Secondary schools want a programmable robotic hand on a stand, so that pupils can code grasping, gestures and simple machine vision at their desks. It has four fingers and a thumb, each commanded separately, and a wrist that turns. A camera looks wherever the hand faces, and a distance sensor looks ahead of the stand. The hand arrives assembled.

Schools run the hands themselves and pay for repairs. Pupils bend fingers the wrong way and stall them against desks. A technician with hand tools must be able to change a broken part. Use is indoors and dry, in lessons of about an hour. Moving drive parts should be guarded from casual touch.

The hand must accept these items:
- a micro:bit V2 controller by its card edge (1.27 mm pitch, 1.6 mm thick)
- a vision module with two M3 holes 16 mm apart
- an ultrasonic sensor with two M4 holes 16 mm apart
- a 7.5 V, 3 A adapter with a 3.5 x 1.35 mm plug
- accessories on an 8 mm hole grid

| Need | Target or limit |
|---|---|
| Yearly volume | 800 |
| Storage bay, hand open and facing forward | 200 deep x 160 wide x 330 mm high |
| Mass | at most 0.85 kg |
| Grasp | 60 mm ball of 50 g, held for a minute |
| Load on any fingertip | 20 g |
| Press of a stalled digit at its tip | at most 8 N |
| Open hand to fist | within 0.5 s |
| Wrist | 180° of turn, within 1 s |
| Abuse | no damage with all four fingers stalled against a fixed object |
| Switching off | one switch cuts every drive |
| Repair | hand tools only |
| Cost | parts and assembly under €130, for a school price near €300 |

The designer's answer:

## What a lesson asks of the hand

The ball weighs 0.05 × 9.81 = 0.49 N. With friction of 0.3, the pads must press with 0.49 / 0.3 = 1.6 N in total. That is little. Abuse sets the structure: four stalled fingers pushing a fixed object, with the base held down. At 2.4 N each that is 9.6 N, about 280 mm above the desk.

The adapter gives 7.5 × 3 = 22.5 W, which limits the number of motors.

## Five digits, fifteen joints, one adapter

| Choice | Taken | Alternative | Why it loses |
|---|---|---|---|
| Motors | one micro servo per digit, joints coupled | one per joint | 15 × 0.45 A × 5 V = 34 W at stall, over 22.5 W |
| Coupling | rigid rods and links | cords and return springs | a cord only pulls, so the servo also fights the spring |
| Servo place | in the palm | in the base | five drives would have to cross the turning wrist |
| Digit servo | 0.15 N m | standard, 1.7 N m | 11 times the torque gives about 27 N at a fingertip; the limit is 8 N |
| Digit bodies | laser-cut plates | mouldings | moulds for six shapes of segment, carried by 800 hands a year |
| Sheet | aluminium | steel | the stand alone adds about 0.2 kg to a 0.73 kg budget |

## Curling three joints with one push

A 5 mm horn behind the palm pushes a rod up to a lug on the finger's first segment. At mid travel the horn is square to the rod: 150 N mm / 5 mm = 30 N. At both ends of its 80° travel the lever shrinks to 5 × cos 40° = 3.8 mm, and the force rises to 39 N. The horn thus stays about 50° from dead centre.

A lower link from a fixed anchor turns the second segment as the first one moves. An upper link then folds the tip. A screw with a lock nut in the second segment stops the tip from bending back.

I estimate 1.6 N at a fingertip at worst and 2.4 N at best, still to be tested. Two fingers against the thumb press with 4 × 1.6 = 6.4 N in total. At the servos' rated torque, a third of stall, 2.1 N remains, above the 1.6 N needed.

In a fist the middle finger's rod ends about 218 mm above the desk. The back cover rises to 220 mm there; ending at 205 mm, it would leave 13 mm of the rod open behind. The rods' eyes pass 1.3 mm in front of it.

The thumb crosses the palm, so it needs 110° of servo travel and a 12 mm horn. Its rod sees at most 150 / (12 × cos 55°) = 22 N, and its tip gives up to 5.3 N.

## Where acrylic is safe and where it is not

Segments are 4 mm acrylic, so an M2 thread is two diameters deep. Screws would crush or wear acrylic at the pivots, so each joint turns on flanged brass sleeves with 0.04 mm of play on the diameter. Links turn on collared brass bushes.

The links are stainless steel. The thumb's long link is cranked round the palm's edge. An estimated 35 N on a 10.5 mm offset, over a 4 × 1.5 mm section (4 mm³), gives about 92 MPa in bending. Acrylic breaks near 70 MPa.

The main palm plate is aluminium for the same reason. All four finger rods bend it across its row of tab slots. I estimate up to 87 MPa there against 193 MPa at yield, to be tested.

Finger servos sit about 14 mm apart in 12.5 mm windows. The webs between would be under 2 mm, so the windows run together.

## A wrist that carries the camera

The camera sits behind a window in the folded wrist bracket, so it turns with the hand. The bracket bolts to a disc horn on a standard servo, whose own bearings carry everything. A turntable bearing would add cost and height.

The turning axis is vertical, so weight needs no torque. About 0.3 kg at 50 mm is 0.00075 kg m². Reaching 375°/s in 0.1 s takes 0.05 N m; the servo is rated at 0.25 N m. It stalls at 0.75 N m at most, as one of 1.7 N m could push with 1.7 / 0.095 = 18 N at the thumb.

The abuse load bends the hand's foot most at its lower nut row: 9.6 N × 137 mm / 11 mm³ = 120 MPa, against 193 MPa.

## Pieces and how they are made

| Pieces | Material | Process and what it asks |
|---|---|---|
| Stand, wrist bracket, hand foot | aluminium 5052-H32, 2 mm | laser-cut and bent at 2 mm inside radius; anodised |
| Back cover | same, 1.5 mm | laser-cut, two folds |
| Palm plate | same, 4 mm | laser-cut, drilled, tapped |
| Front plates, root plates, ear blocks | acrylic, 3 mm | laser-cut; the root plates' knuckle holes drilled |
| Anchor plates, digit segments, tips | acrylic, 4 mm | laser-cut, then drilled, reamed or tapped where needed |
| Links | stainless steel 304, 1.5 mm | laser-cut, eyes reamed, tumbled |
| Sleeves, bushes | brass C360, nickel plated | turned in one chucking |
| Thumb post, back pillars | brass C360 | turned, tapped |
| Expansion board | FR4 | etched and soldered |

Servos, horns, ball links, spacers, sockets, sensors, controller and fasteners are bought.

## Power, and leads across a half turn

Five stalled digit servos and both sensors take 2.57 A at 5 V. At 88 % efficiency that is 1.95 A from the adapter, and 2.05 A with the controller. The wrist servo adds at most 0.9 A, starting or stalled: 2.95 A of the adapter's 3 A. A servo of 1.7 N m would start with 2 A, 4.05 A in all. The board has no spare 5 V outlets, as 0.4 A there would take another 0.3 A from the adapter, 3.25 A in all.

The five digit leads run in one wrap, tied to the back cover. They hang in a slack loop behind the wrist and pass the shelf through a grommet. The wrist servo takes 7.5 V from its own 2 mm socket, so a 2.54 mm digit plug cannot reach that voltage.

## Building it and opening it again

Each digit is built on the bench with its rod and sleeves. Servos go into the palm plate first; the little finger's goes last, because it shuts in the thumb servo's nut. Digits follow from index to little finger, then the front plates, thumb and back cover. The stand receives its sensor, servo, bracket and camera, then the hand, and last the board and controller.

Four M3 screws behind release the hand from its foot. The middle and ring fingers' knuckle nuts need a spanner only 1.5 mm thick, so one must be packed with every hand; it isn't among the model's pieces yet.

## Verdict on each target

| Target | Verdict |
|---|---|
| 800 a year | not shown: no moulds, and plates cut from stock sheet, but the hours to assemble 800 hands must be worked out |
| Bay 200 x 160 x 330 mm | met: 177 x about 145 x about 296 mm, digits fully open |
| 0.85 kg | budget 0.73 kg; pieces estimated at 0.55 kg without leads; to be weighed |
| 60 mm, 50 g ball for a minute | to be tested; force suffices by calculation |
| 20 g on a fingertip | met by calculation: 0.2 N against 1.6 / 3 = 0.5 N at rated torque |
| 8 N at a tip | met by calculation: 5.3 N at the thumb, 2.4 N at a finger |
| Fist in 0.5 s | 110° at 500°/s takes 0.22 s unloaded; to be tested |
| Wrist 180° in 1 s | range met; 0.48 s at full speed, to be tested |
| Stalled fingers | sheet-metal parts below yield by calculation; acrylic and the wrist servo's bearings to be tested |
| Fingers bent the wrong way | not shown: this drives the rod back into the servo; the load on its gears and on the acrylic must be worked out |
| Hour-long lessons | open: heating of the servos and the 5 V converter to be calculated |
| One switch | met: it cuts the inlet |
| Hand tools | met once the thin spanner is added to the pack; but a finger comes off only after its neighbours towards the little finger |
| Guarded drives | partly missed: the back cover shields the finger rods from behind, but its wings cover only the middle of their height at the sides, and the thumb's horn and rod are open in front; see step 2 below |
| Interfaces | fit met: card-edge socket, both sensor mounts, power socket and 8 mm grid; the 3 A adapter isn't shown to suffice: the 2.95 A drawn when every drive stalls assumes 88 % efficiency, and below 86 % it passes 3 A; a converter that guarantees more at full load must be specified, then tested |
| €130 | not costed; flat plates, hobby servos and shared sleeves serve it, but parts and assembly must be priced before release |

These weak spots stay open:
- The ball must be offered 8 mm off the palm's middle, towards the thumb; in the middle it slips down. The thumb's place must change, unless the buyer agrees to the offset.
- The thumb stays about 29 mm from the index fingertip, so the hand grasps but does not pinch. The buyer must say whether lessons need a pinch.
- Knocks on the hand go straight into the wrist servo's bearings. The abuse load alone tilts them with 9.6 N × 0.22 m = 2.1 N m; the servo's maker must confirm that, or a separate bearing is needed.

I do not accept the wrist's push. The tip limit does not cover the wrist. Stalled, it can push with 0.75 N m / 0.095 m = 7.9 N at the thumb, but with 0.75 / 0.026 = 29 N at the middle fingertip, nearest the axis, and more as that finger straightens.

The model that follows has neither a lower limit on that push nor guards over all its drives. Both steps hold up its release:

1. Show by trial that the wrist's push at the fingertips is safe for pupils, or work out how to hold it lower.
2. Extend the back cover's wings over the finger rods' full height, and shield the thumb's horn and rod. Room for the moving digits and the ball has to be worked out, and repairs may take longer.

design.py (build123d, millimetres) builds the pieces and their assembly, and ends with product, the parts list, where each made piece names the folder of its shop programs. Its other words: bodies: what moves as one, the first standing still; joins: how the copies of a body hold; joints: a tree, each at 0 in the pose drawn; stops: copies that meet at the end of a range; loops: pins that close a linkage; cables: drawn only; order: each copy with the way it comes from, and how far; show: about six seconds of the product at work; yearly: how many are made in a year; spec: the ratings, loads, sizes and flows of such a product; drives: what moves each axis; tools: tool points with their payload. Part 1 of 3:

FILE: design.py
"""Five-finger teaching hand on a pan stand: laser-cut plates, six hobby servos, camera, range sensor and a micro:bit."""

from collections import namedtuple
from math import asin, atan2, cos, degrees, radians, sin
from types import SimpleNamespace

from build123d import *


UP = (Align.CENTER, Align.CENTER, Align.MIN)
DOWN = (Align.CENTER, Align.CENTER, Align.MAX)
X, Y, Z = Vector(1, 0, 0), Vector(0, 1, 0), Vector(0, 0, 1)

# ---- Stock and fasteners
SHEET = 2  # stand, wrist bracket and hand foot
COVER_T = 1.5
BEND_R = 2  # inside radius of one thickness
BEND_OUT = BEND_R + SHEET
PLATE_T = 3  # acrylic front plates, root plates and ear blocks
TAPPED_T = 4  # palm plate, anchor plates and segments: the stock size above 3.6, so that M2 threads are two diameters deep
LINK_T = 1.5
M2, M3, M4 = 2, 3, 4
PITCH = {M2: 0.4, M3: 0.5, M4: 0.7}
CLEAR = {M2: 2.2, M3: 3.4, M4: 4.3}
PAN_HEAD = {M2: (3.5, 1.3), M3: (5.5, 2), M4: (7, 2.6)}  # JIS B 1111: diameter, height
NUT = {M2: (4, 1.6), M4: (7, 3.2)}  # ISO 4032: across flats, height
LOCK_COLLAR = 0.6  # ISO 10511 M2: what the nylon insert adds
SQUARE_NUT = (4, 1.2)  # DIN 562 M2
LOW_HEAD, TRUSS_HEAD = {M2: (4, 0.6), M3: (5.5, 1.3)}, {M2: (4.5, 1.2), M3: (6.9, 1.9)}
CAPTIVE_WASHER = (6, 0.5)  # rolled onto an M2 screw: diameter, thickness
CLINCH_HOLE, CLINCH_SHANK, CLINCH_BODY = 4.2, 0.9, (6.3, 1.5)  # self-clinching M3 nuts and standoffs
GRID, GRID_HOLE = 8, 4.2  # building-brick hole grid

# ---- Stand: floor, front wall and shelf, one blank bent to a channel
FOOT_H, STANDOFF_AF = 10, 5.5
FLOOR_TOP = FOOT_H + SHEET
BASE_HALF, BASE_FRONT, BASE_REAR, BASE_CORNER = 52.5, -26.3, 127.5, 8
WAIST_HALF, WAIST_Y = 46.5, (12, 20, 76, 84)
WALL_KNEE, WALL_SHOULDER = 17.5, 39
SHELF_HALF, SHELF_TOP, SHELF_REAR, SHELF_CORNER = 33, 50.5, 40, 4
WALL_ROW = 22.3  # lowest row of holes
WALL_HOLES = [(side * x * GRID, WALL_ROW + z * GRID) for side in (-1, 1) for x, z in ((3, 0), (3, 1), (3, 2), (1, 0))]
FEET = [(x, y) for x in (-44, 44) for y in (-18.5, 119)]
FLOOR_HOLES = [(side * x * GRID, y * GRID) for side in (-1, 1) for x in (4, 5) for y in (-1, 1, 3)]
STRAP_SLOTS, STRAP_SLOT = [(side * 36.5, 39) for side in (-1, 1)], (12, 4)
CABLE_SLOTS, CABLE_SLOT = [(side * 19.5, 13) for side in (-1, 1)], (13, 6)
GROMMET_AT, GROMMET_HOLE, GROMMET_BORE, GROMMET_LIP = (-21.5, 30.5), 12, 8, 2  # the servo leads pass the shelf here
SLOT_GROMMET_BORE, SLOT_GROMMET_LIP = 2.5, 1.5  # the sensor leads pass the left slot
CORE_D, SENSOR_LEAD_D, WRAP_D = 1, 2.5, 6.2  # all leads and their ways
TIE_W, TIE_T, TIE_HEAD = 2.5, 1, (5, 3.6, 4.7)  # cable ties
Fold = namedtuple("Fold", "centre parent child width")  # centre of the bend; outward normals of the two panels
STAND_FOLDS = [
    Fold(Vector(0, BASE_FRONT + BEND_OUT, FOOT_H + BEND_OUT), -Y, -Z, 2 * BASE_HALF),
    Fold(Vector(0, BASE_FRONT + BEND_OUT, SHELF_TOP - BEND_OUT), -Y, Z, 2 * SHELF_HALF),
]

# ---- Pan servo (standard size, 25-tooth spline) and disc horn; heights from the ears' underside
PAN_L, PAN_W, PAN_MID = 40, 20, 9.8
PAN_BELOW, PAN_ABOVE, PAN_COLLAR, PAN_SPLINE_TOP = 27, 10.2, 11.5, 16.5
PAN_EARS, PAN_EAR_W, PAN_EAR_T, PAN_EAR_HOLE = 54.5, 18, 2.5, 4.4
PAN_HOLES = [(x, PAN_MID + y) for x in (-5, 5) for y in (-24.75, 24.75)]
PAN_SPLINE, PAN_TEETH = 5.9, 25
PAN_LEAD_Z = -22.5
WINDOW_PLAY = 0.5
LEAD_NOTCH = (4, 1.1)  # at the end of each servo's window, for the root of its lead: width, depth
DISC_D, DISC_T, DISC_HUB_D, DISC_HUB_H = 20, 3, 9, 1.8
DISC_HOLES = [(7, 0), (0, 7), (-7, 0), (0, -7)]  # four M3 on a 14 mm circle

# ---- Wrist bracket
WRIST_BOTTOM, WRIST_TOP, WRIST_FRONT = 69, 126.8, -16.3
WRIST_HALF, WING_Z, WING_REAR = 30, (81, 120.3), -1.8
LOWER_NECK, UPPER_NECK, NECK_CHAMFER = 22, 12.5, 2.5
LOWER_FLANGE_REAR, LOWER_TONGUE_R = -1.2, 11
FLANGE_HOLE_AT = (16, -6)
TIE_TAB_AT, TIE_TAB_END = (-18, 4), (5.5, 2)  # the camera's lead is tied to a T-shaped tab
WINDOW_HALF, WINDOW_Z, WINDOW_ARCH_R, WINDOW_ARCH_Z = 21.7, (95, 107.7), 9, 102.7
CHIN_HALF, CHIN_DROP = 10, 2.5
UPPER_TONGUE_HALF, UPPER_TONGUE_REAR = 4, 4.5
CAMERA_SCREWS = [(-GRID, 76.3), (GRID, 76.3)]
HAND_Y = -5.5  # centre of the hand's foot, ahead of the pan axis
HAND_HOLES, HAND_HOLE_D = [(x, HAND_Y + y) for x, y in DISC_HOLES], 2.4
DRIVER_HOLE, FOOT_BORE = 4.4, 5.4  # a straight driver reaches the horn's screws through the upper flange
WRIST_FOLDS = [
    Fold(Vector(0, WRIST_FRONT + BEND_OUT, WRIST_BOTTOM + BEND_OUT), -Y, -Z, 2 * LOWER_NECK),
    Fold(Vector(0, WRIST_FRONT + BEND_OUT, WRIST_TOP - BEND_OUT), -Y, Z, 2 * UPPER_NECK),
    *[Fold(Vector(side * (WRIST_HALF - BEND_OUT), WRIST_FRONT + BEND_OUT, sum(WING_Z) / 2), -Y, side * X, WING_Z[1] - WING_Z[0]) for side in (-1, 1)],
]

# ---- Palm: depths along y, outlines as (x, z, corner radius)
PALM_FRONT = -16.5
PALM_BACK = PALM_FRONT + TAPPED_T
FRONT_PILLAR_L, BACK_PILLAR_L, PILLAR_D, PILLAR_THREAD, PILLAR_DRILL = 9, 23, 3.5, 6, 7.5
FACE_BACK = PALM_FRONT - FRONT_PILLAR_L
FACE_FRONT = FACE_BACK - PLATE_T
COVER_Y = PALM_BACK + BACK_PILLAR_L
PALM_BOTTOM = 137.6
PALM_OUTLINE = [
    (-25.5, PALM_BOTTOM, 7), (22, PALM_BOTTOM, 7), (27.5, 150, 14), (37.3, 154.7, 2), (44, 170.3, 3), (31, 181, 2), (26.7, 193, 3),
    (28.5, 211.2, 2.5), (10.5, 213.1, 0.8), (10.8, 222.6, 2), (-6.1, 223.2, 2), (-6.2, 218.5, 0.8), (-22.6, 217.9, 2), (-22.3, 209.2, 0.8),
    (-40.5, 207.3, 2.5), (-35, 154, 6), (-30, 148, 6),
]
UPPER_FACE_OUTLINE = [
    (-33, 180.6, 0.6), (-20.8, 181.9, 0), (-18.7, 184.3, 0), (-18.9, 190.6, 0), (-6.6, 191, 0), (-4.6, 193.4, 0), (-4.5, 195.7, 0), (8.4, 195.3, 0),
    (8.2, 189.3, 0), (10.6, 185.9, 0), (22.8, 184.6, 0.6), (23.3, 190, 1), (17.3, 197.6, 1), (3.3, 204.6, 1), (-21.7, 197.9, 1), (-33.9, 188.7, 1),
]
LOWER_FACE_OUTLINE = [
    (-29.6, 148.4, 3.5), (-19, 148.4, 0.6), (-14.2, 153.2, 0), (-10, 163.2, 0.6), (8.5, 155.3, 1), (7.4, 171.6, 1), (-5.3, 172, 1), (-5.6, 167.5, 0),
    (-18.2, 167.1, 1), (-18.2, 158.3, 0), (-30.5, 157, 1),
]
UPPER_PILLARS = [(12.3, 191.8), (-23.1, 187.8)]
LOWER_PILLARS = [(-25.6, 151), (5.2, 160.4)]
BACK_PILLARS = [(17, 192), (-28.6, 187.4), (18.6, 146.5), (-22.6, 146.5)]
ACCESS_D = 3.8  # over the two upper back-pillar screws
LEAD_SLOT_AT, LEAD_SLOT = (1.2, 164.9), (10.5, 4.4)  # it passes a plug beside two leads: index, middle and ring
FACE_NOTCH_AT, FACE_NOTCH_D = (-12, 167.3), 1.8  # in the lower front plate, under the ring finger's servo

# ---- Back cover with its two guard wings, and the hand's foot
COVER_MID, COVER_HALF, COVER_TILT = -5.7, 33, 4.5
GUARD_TOP, GUARD_L, GUARD_FRONT = 194, 24, -10.5
COVER_OUT = 2 * COVER_T
COVER_LOWER_HALF = 26.9
COVER_CROWN = [(25.3, 209.5, 2), (10, 220, 4), (2, 220, 4), (-27, 207, 4)]  # above the finger rods' ends in a fist
COVER_FOLDS = [
    Fold(
        Vector(COVER_MID + side * (COVER_HALF - COVER_OUT - GUARD_L / 2 * sin(radians(COVER_TILT))), COVER_Y - COVER_T, GUARD_TOP - GUARD_L / 2 * cos(radians(COVER_TILT))),
        Y, Vector(side * cos(radians(COVER_TILT)), 0, -sin(radians(COVER_TILT))), GUARD_L,
    )
    for side in (-1, 1)
]
WRAP_AT = Vector(-17.3, COVER_Y - WRAP_D / 2, 141.8)  # the servo leads are tied to the cover here
HAND_FOOT_R, UPRIGHT_TOP = 12.5, 157
UPRIGHT_SCREWS = [(x, z) for x in (-7, 7) for z in (143, 152)]
HAND_FOOT_FOLD = Fold(Vector(0, COVER_Y - BEND_OUT, WRIST_TOP + BEND_OUT), -Z, Y, 2 * HAND_FOOT_R)

# ---- Micro servo (21-tooth spline); heights from the ears' underside
MICRO_L, MICRO_W, MICRO_MID = 22.6, 12, 5.3
MICRO_BELOW, MICRO_ABOVE, MICRO_COLLAR, MICRO_SPLINE_TOP = 15.9, 6.8, 10.8, 13.8
MICRO_EARS, MICRO_EAR_T = 32, 2.5
EAR_PITCH = 28
MICRO_HOLES = [(-MICRO_MID + way * EAR_PITCH / 2, 0) for way in (-1, 1)]
FAR_EAR, LEAD_EAR = MICRO_HOLES  # the lead's notch runs into the hole at its end, so that ear is bolted through
MICRO_SPLINE, MICRO_TEETH = 4.8, 21
MICRO_LEAD_Z = -12
CASE_SCREWS = [(-MICRO_MID + x, y) for x in (-9.9, 9.9) for y in (-4.6, 4.6)]
CASE_SCREW_D, CASE_SCREW_L, CASE_SCREW_SINK = 1.2, 4, 0.9
OUTPUT_SEAT = 3  # depth of an output shaft in its case
HORN_HUB_D, HORN_ARM_T, HORN_SEAT = 7.2, 2.5, 0.8
HORN_TOP = MICRO_SPLINE_TOP + 1.6
FINGER_HORN_R, THUMB_HORN_R = 5, 12
FINGER_HORN_ANGLE, THUMB_HORN_ANGLE = -30, 57  # a finger's horn stands square to its rod at mid travel, some 50 degrees from dead centre at both ends
FINGER_SERVO_DROP = 34.6  # from the knuckle down to the servo's axis
THUMB_SERVO_AT, THUMB_TILT = (-6.5, 154.5), 23
EAR_BLOCK = (5.2, 10)

# ---- Digit hardware; levels run across the digit from the first segment's middle plane
SLEEVE_HOLE, LINK_HOLE, RUNNING_FIT, SLEEVE_BORE = 4, 3.2, 0.04, 2.1
SIDE_PLAY = 0.1  # at each face of a turning plate, whose sheet is gauged to 0.1
SLEEVE_D, SLEEVE_L, FLANGE_D, FLANGE_T = SLEEVE_HOLE - RUNNING_FIT, TAPPED_T + 2 * SIDE_PLAY, 6.5, 0.5
BUSH_D, BUSH_L, COLLAR_D, COLLAR_T = LINK_HOLE - RUNNING_FIT, LINK_T + 2 * SIDE_PLAY, 5, 0.4
THUMB_COLLAR_T = 1.4  # lifts the thumb's long link over the anchor plate and the knuckle screw
LINK_EYE_R, LINK_W, BOSS_R, LUG_R = 2.8, 4, 3, 3.3  # boss, lug: the acrylic round a link's screw and round a rod's
FIRST_FACE = TAPPED_T / 2
ROOT_INNER = SECOND_INNER = FIRST_FACE + SIDE_PLAY + FLANGE_T  # the anchor plate lies level with the second segment
SECOND_OUTER = SECOND_INNER + TAPPED_T
ROOT_OUTER = ROOT_INNER + PLATE_T
ROOTS = [(-SECOND_OUTER, TAPPED_T), (ROOT_INNER, PLATE_T)]  # anchor plate and root plate: lower face, thickness
ROOT_REACH, ROOT_HALF, ROOT_NOSE_R = 9, 9, 3.5  # from the palm plate to the knuckle; half height
ROOT_SHOULDER, T_SLOT_L, T_SLOT_RELIEF = 2.5, 5, 0.4
TAB_AT, TAB_W, TAB_PLAY, TAB_LEAD_IN = 5.1, 5.2, 0.15, 0.6
ANCHOR_REACH = 17.5
NUT_SEAT = 6.5  # from the knuckle to the face that the root's nut bears on
ROOT_SCREW_LEVELS = [side * (SECOND_INNER + SQUARE_NUT[0] / 2) for side in (-1, 1)]  # the nuts stay clear of the first segment
BALL_D, BALL_W, BALL_NECK, BALL_FLANGE, BALL_PLAY = 4.8, 5, 3.2, (5, 0.4), 0.02
EYE_D, EYE_T, EYE_L, EYE_THREAD, EYE_PILOT, SHANK_AF = 6.6, 2.6, 13, 7, 1.7, 3.6
STUD_L, STUD_HEX_L = 17, 4
POST_D, POST_L, POST_FOOT = 3.6, 8.5, (2 * LUG_R, 0.8)
TURN_CHAMFER, LEAD_IN = 0.2, 0.3  # on pillars and bushes; on a sleeve and the mouth of its hole


def polar(length, angle):
    """A point at that length from the origin, leaning by angle from +y towards the palm (-x)."""
    return Vector(-length * sin(radians(angle)), length * cos(radians(angle)))


# ---- Linkages in the digit's plane: origin at the knuckle, y along the digit, the palm side at -x
# middle, end: the two further joints; anchor to tail: the lower link; nose to heel: the upper link; lug: the rod's ball
Linkage = namedtuple("Linkage", "middle end anchor tail nose heel stop lug")
FIRST_L, SECOND_L, TAIL_L, STOP_L, SECOND_LEAN, SECOND_R = 32.4, 29.3, 9.7, 17.8, 22.5, 4.8
FINGER_MIDDLE = Vector(0, FIRST_L)
FINGER = Linkage(
    middle=FINGER_MIDDLE, end=FINGER_MIDDLE + polar(SECOND_L, SECOND_LEAN), anchor=Vector(-ANCHOR_REACH, TAB_AT), tail=FINGER_MIDDLE - polar(TAIL_L, SECOND_LEAN),
    nose=Vector(-8, 30.4), heel=Vector(-3.4, 55.4), stop=FINGER_MIDDLE + polar(STOP_L, SECOND_LEAN), lug=Vector(8.5, -4),
)
THUMB = Linkage(
    middle=Vector(-5.7, 19.4), end=Vector(-15.2, 39), anchor=Vector(ANCHOR_REACH, TAB_AT), tail=Vector(-12.6, 15.2),
    nose=Vector(-10.8, 17.2), heel=Vector(-9, 36.2), stop=Vector(-11, 29.6), lug=Vector(-14.2, 8),
)
# Outlines of the segments, as circles (centre, radius) that the edge runs round; a negative radius is a hollow
KNUCKLE = Vector(0, 0)
FIRST_OUTLINE = [(KNUCKLE, 4.6), (FINGER.lug, LUG_R), ((126, 34), -120), (FINGER.middle, 5.7), (FINGER.nose, BOSS_R), ((-5.2, 25.4), -1.8), ((-13.2, 13), -12)]
CROWN, CROWN_R = 1.1, 40  # of the second segment's back
SECOND_OUTLINE = [
    (FINGER.tail, BOSS_R), (FINGER.middle, SECOND_R), (FINGER.stop + polar(CROWN_R - SECOND_R - CROWN, SECOND_LEAN + 90), CROWN_R), (FINGER.end, SECOND_R), (FINGER.middle, SECOND_R),
]
FINGER_PAD = Vector(-22, 74.2)
TIP_OUTLINE = [(FINGER.heel, BOSS_R), (FINGER_PAD, 3.5), ((-3.8, 74), 20), ((-9.7, 61.8), 8)]
THUMB_FIRST_OUTLINE = [(KNUCKLE, 8.4), (THUMB.middle, 4.5), ((-11.8, 18.2), 2.2), ((-13.9, 12.6), -1.2), (THUMB.lug, LUG_R), ((-13.5, 1), -3)]
THUMB_SECOND_OUTLINE = [(THUMB.tail, BOSS_R), ((0.2, 18.4), 4), ((-12.4, 40.6), 3.6), ((-18.6, 41.6), 3), ((-18.4, 20.8), -3)]
THUMB_TIP_OUTLINE = [(THUMB.heel, BOSS_R), ((-20.6, 53.4), 2.2), ((-24.8, 52.6), 3), ((-15.6, 39), 4.6)]
THUMB_HOLE_AT = Vector(-20.9, 51.1)
LOWER_LINK_WAY, LOWER_LINK_BEND = [(-17.2, 11), (-11.5, 14.2), (-2.5, 11.4), (2.7, 15.3)], 5
UPPER_LINK_BOW = 2.4
THUMB_LINK_WAY, THUMB_LINK_BEND = [(22, 9), (18, 16.8), (-7, 11.6)], 2.6  # it clears the palm's wing by 0.6 with the thumb closed
THUMB_SHORT_BOW = 1.2

# Knuckles (x, z, lean towards the thumb): index, middle, ring and little finger, fanned in steps of 4 degrees
KNUCKLES = [(18.6, 202.6, 6), (2.6, 213.1, 2), (-13.4, 208.5, -2), (-29, 198.6, -6)]
THUMB_KNUCKLE = (31.9, 166.1)  # with the palm's wing it lies just so far out that the laser leaves sound webs round its slots
FINGER_RANGE, PAN_RANGE = [-10, 70], [-90, 90]  # commands of 50 to 130 degrees curl a finger from straight to a fist
THUMB_RANGE = [-10, 100]  # 70 holds a large ball; 30 more bring the thumb across to the middle finger
HELD_BALL_D, HELD_BALL_AT = 60, (8, 200)  # a ball lies between the thumb and the first two fingers

# ---- Sensors
PCB_T = 1.6
RANGE_SPACER_L, SPACER_D, CAMERA_STANDOFF_L = 8, 7, 8
RANGE_Z, RANGE_HALF, RANGE_H, RANGE_FRONT = 48.5, 22.5, 28, -49.5
RANGE_SCREWS = [(x, WALL_ROW + 2 * GRID) for x in (-GRID, GRID)]
RANGE_BACK = BASE_FRONT - RANGE_SPACER_L
HEAD_X, HEAD_D, HEAD_RIM = 13.2, 15.7, 0.8
HEAD_L = RANGE_BACK - PCB_T - RANGE_FRONT - HEAD_RIM
CRYSTAL_Z, RANGE_SOCKET_Z, RANGE_PIN_Z = 55.7, 57.9, 59.3
CAMERA_FRONT = WRIST_FRONT + CAMERA_STANDOFF_L
CAMERA_BACK = CAMERA_FRONT + PCB_T
CAMERA_HALF, CAMERA_Z, CAMERA_TAB = 26, (81.5, 120), (13, 72.8)
LENS_Z, LENS_D, LENS_FRONT = 103.6, 7.5, -14.8
SCREEN, SCREEN_Z, SCREEN_T = (47, 30), 105, 5
FILL_LAMP_AT, CAMERA_BUTTON_X, CAMERA_SOCKET_X = (19.7, 101.3), 14, -19

# ---- Expansion board; places are from its middle
BOARD, BOARD_Y, BOARD_CORNER = (84, 64), 82.5, 3
BOARD_Z = FLOOR_TOP + FOOT_H
BOARD_TOP = BOARD_Z + PCB_T
BOARD_HOLES = [(x, y) for x in (-36.5, 36.5) for y in (-27.75, 27.75)]
PILLARS_UNDER_BOARD = [(x, BOARD_Y + y) for x, y in BOARD_HOLES]
BOARD_HOLE_D, PIN_HOLE, PIN, PIN_BELOW, TAG_HOLE = 3.2, 1, 0.64, 2.4, 1.6
HEADER_PITCH, HEADER_H, HEADER_PIN_H, SERVO_PLUG_H = 2.54, 2.5, 8.5, 14
HEADER_Y = -27
DIGIT_SOCKET_AT, DIGIT_WAYS = (-18.9, HEADER_Y), [(k - 2) * HEADER_PITCH for k in range(5)]  # shrouded and keyed, 5 V
SHROUD_WALL, SHROUD_H, SHROUD_PLAY, PLUG_KEY = 0.8, 9.5, 0.2, (1.2, 0.6)
HEADER_PINS = [(0, k * HEADER_PITCH) for k in (1, 0, -1)]  # signal, supply, ground
PORT, PORT_PITCH, PORT_DEPTH, PORT_PIN_X = (8, 12.4, 4.9), 2.5, 5.5, -7  # four-way 2.5 mm side-entry socket, mouth at x = 0
PORT_PINS = [(PORT_PIN_X, (k - 1.5) * PORT_PITCH) for k in range(4)]
PORTS = [(-42.3, -8.3 + k * 12.7, 180) for k in range(2)]  # camera and range sensor
PLUG_OUT, GRIP = 2.5, 0.04  # how far a plug stands out, and how tight plugs and pins sit
SMALL_PITCH, SMALL_PIN, SMALL_SOCKET, SMALL_WALL, SMALL_FLOOR = 2, 0.5, (4.5, 6.8), 0.6, 1.5  # 2 mm top-entry sockets: width, height
PAN_SOCKET_AT, PAN_PINS, PAN_PLUG_H = (-8.3, HEADER_Y), [(k * SMALL_PITCH, 0) for k in (1, 0, -1)], 8  # 7.5 V, too short for a digit's plug
DIGIT_PINS = [(x + u, v) for x in DIGIT_WAYS for u, v in HEADER_PINS]
JACK_AT, JACK, JACK_AXIS_Z = (43, -19.4), (13.5, 9, 11), 6.5  # takes the 3.5 x 1.35 mm DC plug
JACK_PINS = [(-12.3, 0), (-6.5, 0)]
SWITCH_AT, SWITCH, SWITCH_TRAVEL, SWITCH_PINS = (2.2, -28), (12.7, 6.9, 7.2), 4, [(-4.7, 0), (0, 0), (4.7, 0)]
SWITCH_LEVER = (4, 3, 6.9)
EDGE_Y, EDGE, EDGE_PITCH, EDGE_WAYS, EDGE_SLOT_D = -17.5, (56.6, 11.5, 9.6), 1.27, 40, 7  # micro:bit card edge
EDGE_LEG_Y, EDGE_LEG_H, EDGE_ROOT = -1.2, 8.6, 3
EDGE_PEGS = [(-25.9, 1.7), (25.9, 1.7)]  # they take the push of the card
CARD, CARD_Z, CARD_BUTTON = (51.6, 42), 6, (20.4, 22)


def digit_frame(x, y, z, lean):
    return Plane((x, y, z), x_dir=Y, z_dir=(cos(radians(lean)), 0, -sin(radians(lean))))


FINGER_FRAMES = [digit_frame(x, PALM_BACK + ROOT_REACH, z, lean) for x, z, lean in KNUCKLES]
THUMB_FRAME = digit_frame(THUMB_KNUCKLE[0], PALM_FRONT - ROOT_REACH, THUMB_KNUCKLE[1], 90 + THUMB_TILT)
FRAMES = [*FINGER_FRAMES, THUMB_FRAME]
FINGER_SERVOS = [Plane(f.from_local_coords((-ROOT_REACH, -FINGER_SERVO_DROP)), x_dir=-f.y_dir, z_dir=Y) for f in FINGER_FRAMES]
THUMB_SERVO = Plane((THUMB_SERVO_AT[0], PALM_FRONT - PLATE_T, THUMB_SERVO_AT[1]), x_dir=-THUMB_FRAME.y_dir, z_dir=-Y)
SERVOS = [*FINGER_SERVOS, THUMB_SERVO]


# ================================================================ Sketch helpers
def outline(corners):
    """A face inside corners (x, y, radius)."""
    with BuildSketch() as face:
        with BuildLine():
            Polyline(*[(x, y) for x, y, _ in corners], close=True)
        make_face()
        for x, y, radius in corners:
            if radius:
                fillet(face.vertices().sort_by_distance((x, y, 0))[0], abs(radius))
    return face.sketch if face.sketch.faces()[0].normal_at().Z > 0 else Sketch([-face.sketch.faces()[0]])


def symmetric(corners):
    """The corners of a right half, followed by their mirror images."""
    return corners + [(-x, y, radius) for x, y, radius in reversed(corners)]


def belt(circles):
    """A face inside a line that runs anticlockwise round circles (centre, radius); a negative radius is a hollow."""
    circles = [(Vector(centre), radius) for centre, radius in circles]
    runs = []
    for (a, ra), (b, rb) in zip(circles, circles[1:] + circles[:1]):
        angle = atan2((b - a).Y, (b - a).X) - asin((rb - ra) / (b - a).length)
        right = Vector(sin(angle), -cos(angle))
        runs.append((a + right * ra, b + right * rb))
    with BuildSketch() as face:
        with BuildLine():
            for (start, end), (following, _) in zip(runs, runs[1:] + runs[:1]):
                Line(start, end)
                if (following - end).length > 1e-6:
                    TangentArc(end, following, tangent=end - start)
        make_face()
    return face.sketch


def fold(bend, thickness=SHEET, radius=BEND_R):
    """The quarter round that joins two panels."""
    with BuildPart() as corner:
        with BuildSketch(Plane(bend.centre, x_dir=bend.parent, z_dir=bend.parent.cross(bend.child))):
            Circle(radius + thickness)
            Circle(radius, mode=Mode.SUBTRACT)
            Rectangle(radius + thickness, radius + thickness, align=Align.MIN, mode=Mode.INTERSECT)
        extrude(amount=bend.width / 2, both=True)
    return corner.part


def upright(y):
    """The plane at depth y in which a sketch is drawn as (x, z); it faces the front."""
    return Plane.XZ.offset(-y)


def spline(diameter, teeth, play=0.0):
    """The serrated section of a servo's output."""
    with BuildSketch() as section:
        Polygon(*[polar(diameter / 2 + play - 0.25 * (k % 2), 180 * k / teeth) for k in range(2 * teeth)], align=None)
    return section.sketch


# ================================================================ Sheet metal
WINDOW_FRONT, WINDOW_REAR = [PAN_MID + way * (PAN_L + WINDOW_PLAY) / 2 for way in (-1, 1)]
PAN_WINDOW = symmetric([  # the servo's lead passes the notch as it goes in
    (LEAD_NOTCH[0] / 2, WINDOW_FRONT - LEAD_NOTCH[1], 0.6), (LEAD_NOTCH[0] / 2, WINDOW_FRONT, 0.4),
    ((PAN_W + WINDOW_PLAY) / 2, WINDOW_FRONT, 0.5), ((PAN_W + WINDOW_PLAY) / 2, WINDOW_REAR, 0.5),
])


def make_stand():
    start = BASE_FRONT + BEND_OUT
    with BuildPart() as stand:
        with BuildSketch(Plane.XY.offset(FOOT_H)):  # floor
            add(outline(symmetric([
                (BASE_HALF, start, 0), (BASE_HALF, WAIST_Y[0], 3), (WAIST_HALF, WAIST_Y[1], 3), (WAIST_HALF, WAIST_Y[2], 3),
                (BASE_HALF, WAIST_Y[3], 3), (BASE_HALF, BASE_REAR, BASE_CORNER),
            ])))
            with Locations(*FEET, *PILLARS_UNDER_BOARD):
                Circle(CLEAR[M3] / 2, mode=Mode.SUBTRACT)
            with Locations(*FLOOR_HOLES):
                Circle(GRID_HOLE / 2, mode=Mode.SUBTRACT)
            with Locations(*STRAP_SLOTS):
                SlotOverall(*STRAP_SLOT, mode=Mode.SUBTRACT)
        extrude(amount=SHEET)
        with BuildSketch(upright(BASE_FRONT + SHEET)):  # flared front wall
            add(outline(symmetric([
                (BASE_HALF, FOOT_H + BEND_OUT, 0), (BASE_HALF, WALL_KNEE, 4), (SHELF_HALF, WALL_SHOULDER, 4), (SHELF_HALF, SHELF_TOP - BEND_OUT, 0),
            ])))
            with Locations(*WALL_HOLES, *RANGE_SCREWS):
                Circle(GRID_HOLE / 2, mode=Mode.SUBTRACT)
            with Locations((0, WALL_ROW + GRID)):
                SlotCenterToCenter(2 * GRID, GRID_HOLE, rotation=90, mode=Mode.SUBTRACT)
        extrude(amount=SHEET)
        with BuildSketch(Plane.XY.offset(SHELF_TOP - SHEET)):  # shelf
            add(outline(symmetric([(SHELF_HALF, start, 0), (SHELF_HALF, SHELF_REAR, SHELF_CORNER)])))
            add(outline(PAN_WINDOW), mode=Mode.SUBTRACT)
            with Locations(*PAN_HOLES):
                Circle(CLINCH_HOLE / 2, mode=Mode.SUBTRACT)
            with Locations(GROMMET_AT):
                Circle(GROMMET_HOLE / 2, mode=Mode.SUBTRACT)
            with Locations(*CABLE_SLOTS):
                SlotOverall(*CABLE_SLOT, rotation=90, mode=Mode.SUBTRACT)
        extrude(amount=SHEET)
        add([fold(bend) for bend in STAND_FOLDS])
    return stand.part


def make_wrist_bracket():
    start, inner = WRIST_FRONT + BEND_OUT, WRIST_HALF - BEND_OUT
    with BuildPart() as bracket:
        with BuildSketch(upright(WRIST_FRONT + SHEET)):  # face with the camera's window
            add(outline(symmetric([
                (LOWER_NECK, WRIST_BOTTOM + BEND_OUT, 0), (LOWER_NECK, WING_Z[0], 3.5), (inner, WING_Z[0], 0), (inner, WING_Z[1], 0),
                (UPPER_NECK + NECK_CHAMFER, WING_Z[1], 0), (UPPER_NECK, WRIST_TOP - BEND_OUT, 0),
            ])))
            add(outline(symmetric([
                (CHIN_HALF, WINDOW_Z[0] - CHIN_DROP, 2), (CHIN_HALF + CHIN_DROP, WINDOW_Z[0], 2), (WINDOW_HALF, WINDOW_Z[0], 4), (WINDOW_HALF, WINDOW_Z[1], 4),
            ])), mode=Mode.SUBTRACT)
            with Locations((0, WINDOW_ARCH_Z)):
                Circle(WINDOW_ARCH_R, mode=Mode.SUBTRACT)
            with Locations(*CAMERA_SCREWS):
                Circle(CLINCH_HOLE / 2, mode=Mode.SUBTRACT)
        extrude(amount=SHEET)
        with BuildSketch(Plane.XY.offset(WRIST_BOTTOM)):  # flange on the horn
            add(outline(symmetric([(LOWER_NECK, start, 0), (LOWER_NECK, LOWER_FLANGE_REAR, 1)])))
            Circle(LOWER_TONGUE_R)
            with Locations((TIE_TAB_AT[0], TIE_TAB_AT[1] + TIE_W)):
                Rectangle(SENSOR_LEAD_D, TIE_TAB_AT[1] + TIE_W - LOWER_FLANGE_REAR, align=(Align.CENTER, Align.MAX))
                RectangleRounded(*TIE_TAB_END, 0.6, align=(Align.CENTER, Align.MIN))
            Circle(PAN_HEAD[M3][0] / 2 + 0.15, mode=Mode.SUBTRACT)  # centres on the horn screw's head
            with Locations(*DISC_HOLES):
                Circle(CLEAR[M3] / 2, mode=Mode.SUBTRACT)
            with Locations(*[(side * FLANGE_HOLE_AT[0], FLANGE_HOLE_AT[1]) for side in (-1, 1)]):
                Circle(GRID_HOLE / 2, mode=Mode.SUBTRACT)
        extrude(amount=SHEET)
        with BuildSketch(Plane.XY.offset(WRIST_TOP - SHEET)):  # flange under the hand
            add(outline(symmetric([(UPPER_NECK, start, 0), (UPPER_NECK, 0, 1), (UPPER_TONGUE_HALF, 0, 0), (UPPER_TONGUE_HALF, UPPER_TONGUE_REAR, 2.5)])))
            with Locations(DISC_HOLES[0], *DISC_HOLES[2:]):
                Circle(DRIVER_HOLE / 2, mode=Mode.SUBTRACT)
        extrude(amount=SHEET)
        for x in (-WRIST_HALF, WRIST_HALF - SHEET):  # wings
            with BuildSketch(Plane.YZ.offset(x)):
                add(outline([(start, WING_Z[0], 0), (WING_REAR, WING_Z[0], 3), (WING_REAR, WING_Z[1], 3), (start, WING_Z[1], 0)]))
            extrude(amount=SHEET)
        add([fold(bend) for bend in WRIST_FOLDS])
        with Locations(*[(x, y, WRIST_TOP) for x, y in HAND_HOLES]):
            Hole(M2 / 2, BEND_OUT)
    return bracket.part


def make_hand_foot():
    bend = HAND_FOOT_FOLD.centre
    with BuildPart() as foot:
        with BuildSketch(Plane.XY.offset(WRIST_TOP)):
            with Locations((0, HAND_Y)):
                Circle(HAND_FOOT_R)
                Rectangle(2 * HAND_FOOT_R, bend.Y - HAND_Y, align=(Align.CENTER, Align.MIN))
            add(outline(symmetric([(HAND_FOOT_R, HAND_Y - HAND_FOOT_R, 0), (HAND_FOOT_R, bend.Y, 0)])), mode=Mode.INTERSECT)
            with Locations((0, HAND_Y)):
                Circle(FOOT_BORE / 2, mode=Mode.SUBTRACT)
            with Locations(*HAND_HOLES):
                Circle(HAND_HOLE_D / 2, mode=Mode.SUBTRACT)
        extrude(amount=SHEET)
        with BuildSketch(upright(COVER_Y)):
            add(outline(symmetric([(HAND_FOOT_R, bend.Z, 0), (HAND_FOOT_R, UPRIGHT_TOP, 3)])))
            with Locations(*UPRIGHT_SCREWS):
                Circle(CLINCH_HOLE / 2, mode=Mode.SUBTRACT)
        extrude(amount=SHEET)
        add(fold(HAND_FOOT_FOLD))
    return foot.part


def make_back_cover():
    (left_low, left_high), (right_low, right_high) = [
        [(bend.centre.X + way * side * GUARD_L / 2 * sin(radians(COVER_TILT)), bend.centre.Z + way * GUARD_L / 2 * cos(radians(COVER_TILT)), 0) for way in (-1, 1)]
        for side, bend in zip((-1, 1), COVER_FOLDS)
    ]
    depth = COVER_Y - COVER_T - GUARD_FRONT
    with BuildPart() as cover:
        with BuildSketch(upright(COVER_Y + COVER_T)):
            add(outline([(COVER_MID - COVER_LOWER_HALF, PALM_BOTTOM, 6), (COVER_MID + COVER_LOWER_HALF, PALM_BOTTOM, 6), right_low, right_high, *COVER_CROWN, left_high, left_low]))
            with Locations(*BACK_PILLARS):
                Circle(CLEAR[M2] / 2, mode=Mode.SUBTRACT)
            with Locations(*UPRIGHT_SCREWS):
                Circle(CLEAR[M3] / 2, mode=Mode.SUBTRACT)
            with Locations(*[(WRAP_AT.X + side * (WRAP_D + TIE_T) / 2, WRAP_AT.Z) for side in (-1, 1)]):
                RectangleRounded(TIE_T + 1, TIE_W + 1, 0.4, mode=Mode.SUBTRACT)
        extrude(amount=COVER_T)
        for bend in COVER_FOLDS:  # wings that guard the horns and rods
            with BuildSketch(Plane(bend.centre + bend.child * COVER_T, x_dir=-Y, z_dir=bend.child)):
                add(outline([(0, -GUARD_L / 2, 0), (depth, -GUARD_L / 2, 2), (depth, GUARD_L / 2, 2), (0, GUARD_L / 2, 0)]))
            extrude(amount=COVER_T)
            add(fold(bend, COVER_T, COVER_T))
    return cover.part


# ================================================================ Palm plates, drawn as (x, z)
def on_palm(plane, u, v=0.0, w=0.0):
    """Where a point of a digit's or servo's frame lies on the palm, turned as that frame's upright axis."""
    at, along = plane.from_local_coords((u, v, w)), plane.x_dir if abs(plane.x_dir.Y) < 0.5 else plane.y_dir
    return Location((at.X, at.Z), degrees(atan2(along.Z, along.X)))


def lead_notch():
    """Opens a window's end to the ear's bolt hole, which is the origin; the servo lies towards -x."""
    width, depth = LEAD_NOTCH
    web = (EAR_PITCH - MICRO_L - WINDOW_PLAY) / 2
    with BuildSketch() as notch:
        with Locations((-web, 0)):
            RectangleRounded(2 * depth, width, 0.6)
        with Locations((-web / 2, 0)):
            SlotCenterToCenter(web, CLEAR[M2])
    return notch.sketch


def make_palm_plate():
    """Of aluminium: the thrust of the four finger rods bends it across its row of tab slots."""
    centres, notch = [on_palm(servo, -MICRO_MID) for servo in SERVOS], lead_notch()
    with BuildPart() as plate:
        with BuildSketch():
            add(outline(PALM_OUTLINE))
            with Locations(*centres):  # servo windows
                Rectangle(MICRO_L + WINDOW_PLAY, MICRO_W + WINDOW_PLAY, mode=Mode.SUBTRACT)
            for a, b in zip(centres[:3], centres[1:4]):  # the four finger windows run together
                shared = MICRO_L + WINDOW_PLAY - abs(a.position.Y - b.position.Y)
                with Locations((a.position + b.position) / 2):
                    Rectangle(MICRO_W / 2, shared - 1, mode=Mode.SUBTRACT)
            for face, thickness in ROOTS:
                with Locations(*[on_palm(frame, 0, way * TAB_AT, face + thickness / 2) for frame in FRAMES for way in (-1, 1)]):
                    Rectangle(TAB_W + TAB_PLAY, thickness + TAB_PLAY, mode=Mode.SUBTRACT)
            with Locations(*[on_palm(servo, *LEAD_EAR) for servo in SERVOS]):
                add(notch, mode=Mode.SUBTRACT)
            with Locations(LEAD_SLOT_AT):
                RectangleRounded(*LEAD_SLOT, 1, mode=Mode.SUBTRACT)
            with Locations(*[on_palm(frame, 0, 0, level) for frame in FRAMES for level in ROOT_SCREW_LEVELS], *UPPER_PILLARS, *LOWER_PILLARS, *BACK_PILLARS):
                Circle(CLEAR[M2] / 2, mode=Mode.SUBTRACT)
            with Locations(*[on_palm(servo, *FAR_EAR) for servo in SERVOS]):
                Circle(M2 / 2, mode=Mode.SUBTRACT)
        extrude(amount=TAPPED_T)
    return plate.part


def make_upper_front_plate():
    with BuildPart() as plate:
        with BuildSketch():
            add(outline(UPPER_FACE_OUTLINE))
            with Locations(*UPPER_PILLARS):
                Circle(CLEAR[M2] / 2, mode=Mode.SUBTRACT)
            with Locations(*BACK_PILLARS[:2]):
                Circle(ACCESS_D / 2, mode=Mode.SUBTRACT)
        extrude(amount=PLATE_T)
    return plate.part


def make_lower_front_plate():
    with BuildPart() as plate:
        with BuildSketch():
            add(outline(LOWER_FACE_OUTLINE))
            with Locations(FACE_NOTCH_AT):
                Circle(FACE_NOTCH_D / 2, mode=Mode.SUBTRACT)
            with Locations(*LOWER_PILLARS):
                Circle(CLEAR[M2] / 2, mode=Mode.SUBTRACT)
        extrude(amount=PLATE_T)
    return plate.part


def make_ear_block():
    """Raises the thumb servo so that its horn clears the front plates."""
    with BuildPart() as block:
        with BuildSketch():
            RectangleRounded(*EAR_BLOCK, 0.6)
            add(lead_notch(), mode=Mode.SUBTRACT)
        extrude(amount=PLATE_T)
    return block.part


# ================================================================ Digits: each plate has the knuckle as its origin
def plate_of(face, thickness, holes):
    """A flat plate with holes (centre, diameter); a sleeve goes in from its top."""
    with BuildPart() as plate:
        extrude(face, amount=thickness, dir=Z)
        for centre, diameter in holes:
            with Locations(Vector(centre) + Z * thickness):
                if diameter == SLEEVE_HOLE:
                    CounterSinkHole(diameter / 2, diameter / 2 + LEAD_IN, counter_sink_angle=90)
                else:
                    Hole(diameter / 2)
    return plate.part


def root_face():
    across, height = SQUARE_NUT
    with BuildSketch() as face:
        half = [(-ROOT_REACH, ROOT_HALF, 0), (ROOT_SHOULDER - ROOT_REACH, ROOT_HALF, 2), (-ROOT_NOSE_R, ROOT_NOSE_R, 3), (0, ROOT_NOSE_R, 0)]
        add(outline([(x, -y, r) for x, y, r in half] + half[::-1]))
        Circle(ROOT_NOSE_R)
        with Locations(*[(-ROOT_REACH - TAPPED_T / 2, way * TAB_AT) for way in (-1, 1)]):
            Rectangle(TAPPED_T, TAB_W)
        chamfer(face.vertices().group_by(Axis.X)[0], TAB_LEAD_IN)
        with Locations((-ROOT_REACH, 0)):  # T-slot for the screw and nut that draw it against the palm, at 0.025 N m; the tabs take the rod's thrust
            Rectangle(T_SLOT_L, SLEEVE_BORE, align=(Align.MIN, Align.CENTER), mode=Mode.SUBTRACT)
        with Locations((-NUT_SEAT, 0)):
            Rectangle(height + TAB_PLAY, across + TAB_PLAY, align=(Align.MIN, Align.CENTER), mode=Mode.SUBTRACT)
        with Locations(*[(T_SLOT_RELIEF - NUT_SEAT, way * (across + TAB_PLAY) / 2) for way in (-1, 1)]):  # no sharp corner at the root of a ledge
            Circle(T_SLOT_RELIEF, mode=Mode.SUBTRACT)
    return face.sketch


def make_root_plate():
    return plate_of(root_face(), PLATE_T, [(KNUCKLE, CLEAR[M2])])


def make_anchor_plate():
    """A root plate whose long tab comes through the palm and anchors the lower link."""
    with BuildSketch() as face:
        add(root_face())
        with Locations(FINGER.anchor):
            Circle(TAB_W / 2)
            Rectangle(ANCHOR_REACH - ROOT_REACH, TAB_W, align=(Align.MIN, Align.CENTER))
    return plate_of(face.sketch, TAPPED_T, [(KNUCKLE, CLEAR[M2]), (FINGER.anchor, M2)])


def make_first_segment():
    face = belt(FIRST_OUTLINE)
    return plate_of(face, TAPPED_T, [(KNUCKLE, SLEEVE_HOLE), (FINGER.lug, SLEEVE_BORE), (FINGER.middle, M2), (FINGER.nose, M2)])


def make_second_segment():
    face = belt(SECOND_OUTLINE)
    return plate_of(face, TAPPED_T, [(FINGER.middle, SLEEVE_HOLE), (FINGER.end, SLEEVE_HOLE), (FINGER.tail, M2), (FINGER.stop, SLEEVE_BORE)])


def make_fingertip():
    face = belt(TIP_OUTLINE)
    return plate_of(face, TAPPED_T, [(FINGER.end, M2), (FINGER.heel, M2)])


def make_thumb_first_segment():
    face = belt(THUMB_FIRST_OUTLINE)
    return plate_of(face, TAPPED_T, [(KNUCKLE, SLEEVE_HOLE), (THUMB.lug, SLEEVE_BORE), (THUMB.middle, M2), (THUMB.nose, M2)])


def make_thumb_second_segment():
    face = belt(THUMB_SECOND_OUTLINE)
    return plate_of(face, TAPPED_T, [(THUMB.middle, SLEEVE_HOLE), (THUMB.end, SLEEVE_HOLE), (THUMB.tail, M2), (THUMB.stop, SLEEVE_BORE)])


def make_thumb_tip():
    face = belt(THUMB_TIP_OUTLINE)
    return plate_of(face, TAPPED_T, [(THUMB.end, M2), (THUMB.heel, M2), (THUMB_HOLE_AT, SLEEVE_BORE)])


def link(a, b, way=(), bend=0.0, bow=0.0):
    """A flat link with an eye at a and at b: an arc that bows by that much, or a line through way with rounded bends."""
    with BuildLine() as centre:
        if way:
            FilletPolyline(a, *way, b, radius=bend)
        else:
            SagittaArc(a, b, -bow)
    with BuildSketch() as face:
        add(Face(centre.wire().offset_2d(LINK_W / 2)))
        with Locations(a, b):
            Circle(LINK_EYE_R)
    return plate_of(face.sketch, LINK_T, [(a, LINK_HOLE), (b, LINK_HOLE)])


def make_lower_link():
    return link(FINGER.anchor, FINGER.tail, LOWER_LINK_WAY, LOWER_LINK_BEND)


def make_upper_link():
    return link(FINGER.nose, FINGER.heel, bow=UPPER_LINK_BOW)


def make_thumb_long_link():
    return link(THUMB.anchor, THUMB.tail, THUMB_LINK_WAY, THUMB_LINK_BEND)


def make_thumb_short_link():
    return link(THUMB.nose, THUMB.heel, bow=THUMB_SHORT_BOW)


# ================================================================ Turned brass
def flanged(diameter, length, flange_d, flange_t, lead_in, bore=SLEEVE_BORE):
    """A tube on a flange, which spreads its screw's pull over the acrylic."""
    with BuildPart() as tube:
        Cylinder(flange_d / 2, flange_t, align=UP)
        Cylinder(diameter / 2, flange_t + length, align=UP)
        chamfer(tube.edges().filter_by(GeomType.CIRCLE).sort_by(Axis.Z)[-1], lead_in)
        Cylinder(bore / 2, flange_t + length, align=UP, mode=Mode.SUBTRACT)
    return tube.part


def make_pivot_sleeve():
    """Its flange parts two segments; the second segment turns on it, under the screw's captive washer."""
    return flanged(SLEEVE_D, SLEEVE_L, FLANGE_D, FLANGE_T, LEAD_IN)


def make_knuckle_sleeve():
    """One from each side: they meet inside the first segment, and the root plates are clamped on their flanges."""
    return flanged(SLEEVE_D, SLEEVE_L / 2, FLANGE_D, FLANGE_T, LEAD_IN)


def make_link_bush():
    return flanged(BUSH_D, BUSH_L, COLLAR_D, COLLAR_T, TURN_CHAMFER)


def make_thumb_link_bush():
    return flanged(BUSH_D, BUSH_L, COLLAR_D, THUMB_COLLAR_T, TURN_CHAMFER)


def make_thumb_post():
    return flanged(POST_D, POST_L - POST_FOOT[1], *POST_FOOT, TURN_CHAMFER, bore=M2)


def make_back_pillar():
    with BuildPart() as pillar:
        Cylinder(PILLAR_D / 2, BACK_PILLAR_L, align=UP)
        chamfer(pillar.edges().filter_by(GeomType.CIRCLE), TURN_CHAMFER)
        with Locations(Location((0, 0, BACK_PILLAR_L)), Location((0, 0, 0), (180, 0, 0))):
            Hole(M2 / 2, PILLAR_THREAD)
            Hole((M2 - PITCH[M2]) / 2, PILLAR_DRILL)
    return pillar.part


# ================================================================ Expansion board
def board_pins():
    """The holes (x, y, diameter) of the sockets, switch and pegs."""
    turned = [*[(place, PORT_PINS) for place in PORTS], ((*PAN_SOCKET_AT, 90), PAN_PINS)]
    holes = [(*tuple((Pos(x, y) * Rot(0, 0, turn) * Pos(pin)).position)[:2], PIN_HOLE) for (x, y, turn), pins in turned for pin in pins]
    for (x, y), pins, size in (
        (DIGIT_SOCKET_AT, DIGIT_PINS, PIN_HOLE), (JACK_AT, JACK_PINS, TAG_HOLE), (SWITCH_AT, SWITCH_PINS, TAG_HOLE), ((0, EDGE_Y), EDGE_PEGS, TAG_HOLE),
    ):
        holes += [(x + u, y + v, size) for u, v in pins]
    return holes

def make_expansion_board():
    with BuildPart() as board:
        with BuildSketch():
            RectangleRounded(*BOARD, BOARD_CORNER)
            with Locations(*BOARD_HOLES):
                Circle(BOARD_HOLE_D / 2, mode=Mode.SUBTRACT)
            for x, y, size in board_pins():
                with Locations((x, y)):
                    Circle(size / 2, mode=Mode.SUBTRACT)
        extrude(amount=PCB_T)
    return board.part


# ================================================================ Bought fasteners
def cross_recess(head_d, top, depth):
    with BuildPart() as recess:
        with Locations((0, 0, top)):
            Cone(0.1 * head_d, 0.3 * head_d, depth, align=DOWN)
        with BuildSketch(Plane.XY.offset(top)):
            Rectangle(head_d, 0.14 * head_d)
            Rectangle(0.14 * head_d, head_d)
        extrude(amount=-depth, mode=Mode.INTERSECT)
    return recess.part


def make_screw(size, length, head=None):
    head_d, head_h = head or PAN_HEAD[size]
    with BuildPart() as screw:
        Cylinder(head_d / 2, head_h, align=UP)
        fillet(screw.edges().sort_by(Axis.Z)[-1], 0.6 * head_h)
        Cylinder(size / 2, length, align=DOWN)
        chamfer(screw.edges().sort_by(Axis.Z)[0], 0.1 * size)
        add(cross_recess(head_d, head_h, 0.8 * head_h), mode=Mode.SUBTRACT)
    return screw.part


def make_washer_screw(length):
    """An M2 screw with a captive washer, which bears on z = 0; the two are drawn as one"""
    diameter, thickness = CAPTIVE_WASHER
    with BuildPart() as screw:
        Cylinder(diameter / 2, thickness, align=UP)
        with Locations((0, 0, thickness)):
            add(make_screw(M2, length))
    return screw.part


def make_hexagon(across, height, bore, collar=0.0):
    """A nut, or a lock nut with its collar; the flats lie across y."""
    with BuildPart() as hexagon:
        with BuildSketch():
            RegularPolygon(across / 2, 6, major_radius=False)
        extrude(amount=height)
        if collar:
            Cylinder(0.47 * across, height + collar, align=UP)
        Cylinder(bore / 2, height + collar, align=UP, mode=Mode.SUBTRACT)
    return hexagon.part


def make_standoff():
    with BuildPart() as standoff:
        Cylinder(0.59 * STANDOFF_AF, FOOT_H, align=UP)
        chamfer(standoff.edges().filter_by(GeomType.CIRCLE), 0.08 * STANDOFF_AF)
        with BuildSketch():
            RegularPolygon(STANDOFF_AF / 2, 6, major_radius=False, rotation=30)
        extrude(amount=FOOT_H, mode=Mode.INTERSECT)
        Hole(M3 / 2)
    return standoff.part


def make_square_nut():
    across, height = SQUARE_NUT
    with BuildPart() as nut:
        Box(across, across, height, align=UP)
        Hole(M2 / 2)
    return nut.part


def make_ring(outside, bore, height):
    with BuildPart() as ring:
        Cylinder(outside / 2, height, align=UP)
        Cylinder(bore / 2, height, align=UP, mode=Mode.SUBTRACT)
    return ring.part


def make_clinch_nut():
    with BuildPart() as nut:
        Cylinder(CLINCH_BODY[0] / 2, CLINCH_BODY[1], align=UP)
        Cylinder(CLINCH_HOLE / 2, CLINCH_SHANK, align=DOWN)
        Hole(M3 / 2)
    return nut.part


def make_grommet(length, width, bore, lip):
    """For a round or oval hole in the shelf, whose top is z = 0."""
    with BuildPart() as grommet:
        for grow, depth, mode in ((2 * lip, SHEET + 2 * lip, Mode.ADD), (2 * lip, SHEET, Mode.SUBTRACT), (0, SHEET, Mode.ADD), (bore - width, SHEET + 2 * lip, Mode.SUBTRACT)):
            with BuildSketch(Plane.XY.offset(-SHEET / 2)):
                SlotOverall(length + grow, width + grow, rotation=90) if length > width else Circle((width + grow) / 2)
            extrude(amount=depth / 2, both=True, mode=mode)
        fillet([edge for k in (0, -1) for edge in grommet.faces().sort_by(Axis.Z)[k].edges()], 0.3 * lip)
    return grommet.part


def make_cable_tie(bundle, reach=0.0):
    """Drawn tight round a bundle along z, and round what lies beside it as far as reach along -y."""
    with BuildPart() as tie:
        with BuildSketch():
            for grow, mode in ((TIE_T, Mode.ADD), (0, Mode.SUBTRACT)):
                Circle(bundle / 2 + grow, mode=mode)
                if reach:
                    Rectangle(bundle + 2 * grow, reach + grow, align=(Align.CENTER, Align.MAX), mode=mode)
        extrude(amount=TIE_W / 2, both=True)
        with Locations((0, -(reach or bundle / 2) - TIE_T / 2)):
            Box(*TIE_HEAD, align=(Align.CENTER, Align.MAX, Align.CENTER))
    return tie.part


def make_ball():
    with BuildPart() as ball:
        Sphere(BALL_D / 2)
        Cylinder(BALL_NECK / 2, BALL_W)
        with Locations((0, 0, -BALL_W / 2)):
            Cylinder(BALL_FLANGE[0] / 2, BALL_FLANGE[1], align=UP)
        Cylinder(SLEEVE_BORE / 2, BALL_W, mode=Mode.SUBTRACT)
    return ball.part


def make_eye():
    with BuildPart() as eye:
        with BuildSketch():
            add(belt([((0, 0), EYE_D / 2), ((EYE_L - EYE_THREAD, 0), SHANK_AF / 2 - 0.2)]))
        extrude(amount=EYE_T / 2, both=True)
        with BuildSketch(Plane.YZ.offset(EYE_L)):
            RegularPolygon(SHANK_AF / 2, 6, major_radius=False)
        extrude(amount=-EYE_THREAD - 1)
        Sphere((BALL_D + BALL_PLAY) / 2, mode=Mode.SUBTRACT)
        with Locations(Plane.YZ.offset(EYE_L)):
            Hole(EYE_PILOT / 2, EYE_THREAD)
    return eye.part


def make_turnbuckle():
    with BuildPart() as stud:
        Cylinder(M2 / 2, STUD_L)
        with BuildSketch():
            RegularPolygon(SHANK_AF / 2, 6, major_radius=False)
        extrude(amount=STUD_HEX_L / 2, both=True)
    return stud.part


# ================================================================ Bought servos and horns
def make_micro_servo():
    with BuildPart() as case:
        with BuildSketch(Plane.XY.offset(-MICRO_BELOW)):
            with Locations((-MICRO_MID, 0)):
                RectangleRounded(MICRO_L, MICRO_W, 0.8)
        extrude(amount=MICRO_BELOW + MICRO_ABOVE)
        for z in (-MICRO_BELOW + 5, MICRO_ABOVE - 3.5):  # seams between the three case parts
            with BuildSketch(Plane.XY.offset(z)):
                with Locations((-MICRO_MID, 0)):
                    Rectangle(MICRO_L, MICRO_W)
                    RectangleRounded(MICRO_L - 0.4, MICRO_W - 0.4, 0.6, mode=Mode.SUBTRACT)
            extrude(amount=0.2, mode=Mode.SUBTRACT)
        with BuildSketch():  # ears
            with Locations((-MICRO_MID, 0)):
                RectangleRounded(MICRO_EARS, MICRO_W, 1)
            with Locations(*MICRO_HOLES):
                Circle(SLEEVE_BORE / 2, mode=Mode.SUBTRACT)
        extrude(amount=MICRO_EAR_T)
        with BuildSketch(Plane.XY.offset(MICRO_ABOVE)):  # gear covers
            Circle(MICRO_W / 2 - 0.3)
            with Locations((-6.5, 0)):
                Circle(2.8)
        extrude(amount=MICRO_COLLAR - MICRO_ABOVE)
        with Locations((0, 0, MICRO_COLLAR)):
            Hole(MICRO_SPLINE / 2 + 0.03, OUTPUT_SEAT)
        with Locations(*[(x, y, -MICRO_BELOW) for x, y in CASE_SCREWS]):
            Cylinder(1.5, CASE_SCREW_SINK, align=UP, mode=Mode.SUBTRACT)
            Cylinder(CASE_SCREW_D / 2, CASE_SCREW_SINK + CASE_SCREW_L, align=UP, mode=Mode.SUBTRACT)
        with Locations((MICRO_L / 2 - MICRO_MID, 0, MICRO_LEAD_Z)):
            Box(2, 3.8, 1.6, mode=Mode.SUBTRACT)  # where the lead comes out
    return case.part


def make_output(diameter, teeth, collar, top, screw):
    with BuildPart() as output:
        with Locations((0, 0, collar - OUTPUT_SEAT)):
            Cylinder(diameter / 2, OUTPUT_SEAT, align=UP)
        with BuildSketch(Plane.XY.offset(collar)):
            add(spline(diameter, teeth))
        extrude(amount=top - collar)
        with Locations((0, 0, top)):
            Hole(screw / 2, top - collar + OUTPUT_SEAT - 0.5)
    return output.part


def make_horn(radius):
    """A single-arm horn; its hub's floor seats on the end of the spline, and its screw's head lies in a recess."""
    with BuildPart() as horn:
        with Locations((0, 0, MICRO_COLLAR + 0.5)):
            Cylinder(HORN_HUB_D / 2, HORN_TOP - MICRO_COLLAR - 0.5, align=UP)
        with BuildSketch(Plane.XY.offset(HORN_TOP)):
            add(belt([((0, 0), HORN_HUB_D / 2), ((radius, 0), 2.5)]))
        extrude(amount=-HORN_ARM_T)
        with BuildSketch(Plane.XY.offset(MICRO_SPLINE_TOP)):
            add(spline(MICRO_SPLINE, MICRO_TEETH))
        extrude(amount=MICRO_COLLAR - MICRO_SPLINE_TOP, mode=Mode.SUBTRACT)
        with Locations((0, 0, HORN_TOP)):
            CounterBoreHole(CLEAR[M2] / 2, 2.1, HORN_TOP - MICRO_SPLINE_TOP - HORN_SEAT)
        with Locations((radius, 0, HORN_TOP)):
            Hole(M2 / 2)
        for spare in range(5, radius - 2, 2):
            with Locations((spare, 0, HORN_TOP)):
                Hole(0.45)
    return horn.part


def make_pan_servo():
    front, rear = PAN_MID - PAN_L / 2, PAN_MID + PAN_L / 2
    with BuildPart() as case:
        with BuildSketch(Plane.YZ):  # side view: the gear cover falls away over the motor
            add(outline([(front, -PAN_BELOW, 1), (rear, -PAN_BELOW, 1), (rear, 7.5, 0), (rear - 4, 7.5, 0), (rear - 7, PAN_ABOVE, 0), (front + 1, PAN_ABOVE, 0), (front, PAN_ABOVE - 1, 0)]))
        extrude(amount=PAN_W / 2, both=True)
        with BuildSketch(Plane.XY.offset(-PAN_BELOW)):
            with Locations((0, PAN_MID)):
                RectangleRounded(PAN_W, PAN_L, 1)
        extrude(amount=PAN_BELOW + PAN_ABOVE, mode=Mode.INTERSECT)
        for z in (-PAN_BELOW + 5, -3):  # seams between the three case parts
            with BuildSketch(Plane.XY.offset(z)):
                with Locations((0, PAN_MID)):
                    Rectangle(PAN_W, PAN_L)
                    RectangleRounded(PAN_W - 0.4, PAN_L - 0.4, 0.8, mode=Mode.SUBTRACT)
            extrude(amount=0.2, mode=Mode.SUBTRACT)
        with BuildSketch():  # ears
            with Locations((0, PAN_MID)):
                RectangleRounded(PAN_EAR_W, PAN_EARS, 1)
            with Locations(*PAN_HOLES):
                Circle(PAN_EAR_HOLE / 2, mode=Mode.SUBTRACT)
        extrude(amount=PAN_EAR_T)
        with BuildSketch(Plane.XY.offset(PAN_ABOVE)):  # bearing collar and gear cover
            Circle(6.5)
            with Locations((0, 9.5)):
                Circle(5)
        extrude(amount=PAN_COLLAR - PAN_ABOVE)
        with Locations((0, 0, PAN_ABOVE)):
            Cylinder(9, 0.5, align=UP)
        with Locations((0, 0, PAN_COLLAR)):
            Hole(PAN_SPLINE / 2 + 0.03, OUTPUT_SEAT)
        with Locations((0, front, PAN_LEAD_Z)):
            Box(4.6, 2, 2, mode=Mode.SUBTRACT)  # where the lead comes out
    return case.part


def make_disc_horn():
    top = WRIST_BOTTOM - SHELF_TOP
    with BuildPart() as horn:
        with Locations((0, 0, top)):
            Cylinder(DISC_D / 2, DISC_T, align=DOWN)
            Cylinder(DISC_HUB_D / 2, DISC_T + DISC_HUB_H, align=DOWN)
            Hole(CLEAR[M3] / 2)
            with Locations(*DISC_HOLES):
                Hole(M3 / 2)
        with BuildSketch(Plane.XY.offset(PAN_SPLINE_TOP)):
            add(spline(PAN_SPLINE, PAN_TEETH))
        extrude(amount=PAN_COLLAR - PAN_SPLINE_TOP, mode=Mode.SUBTRACT)
    return horn.part
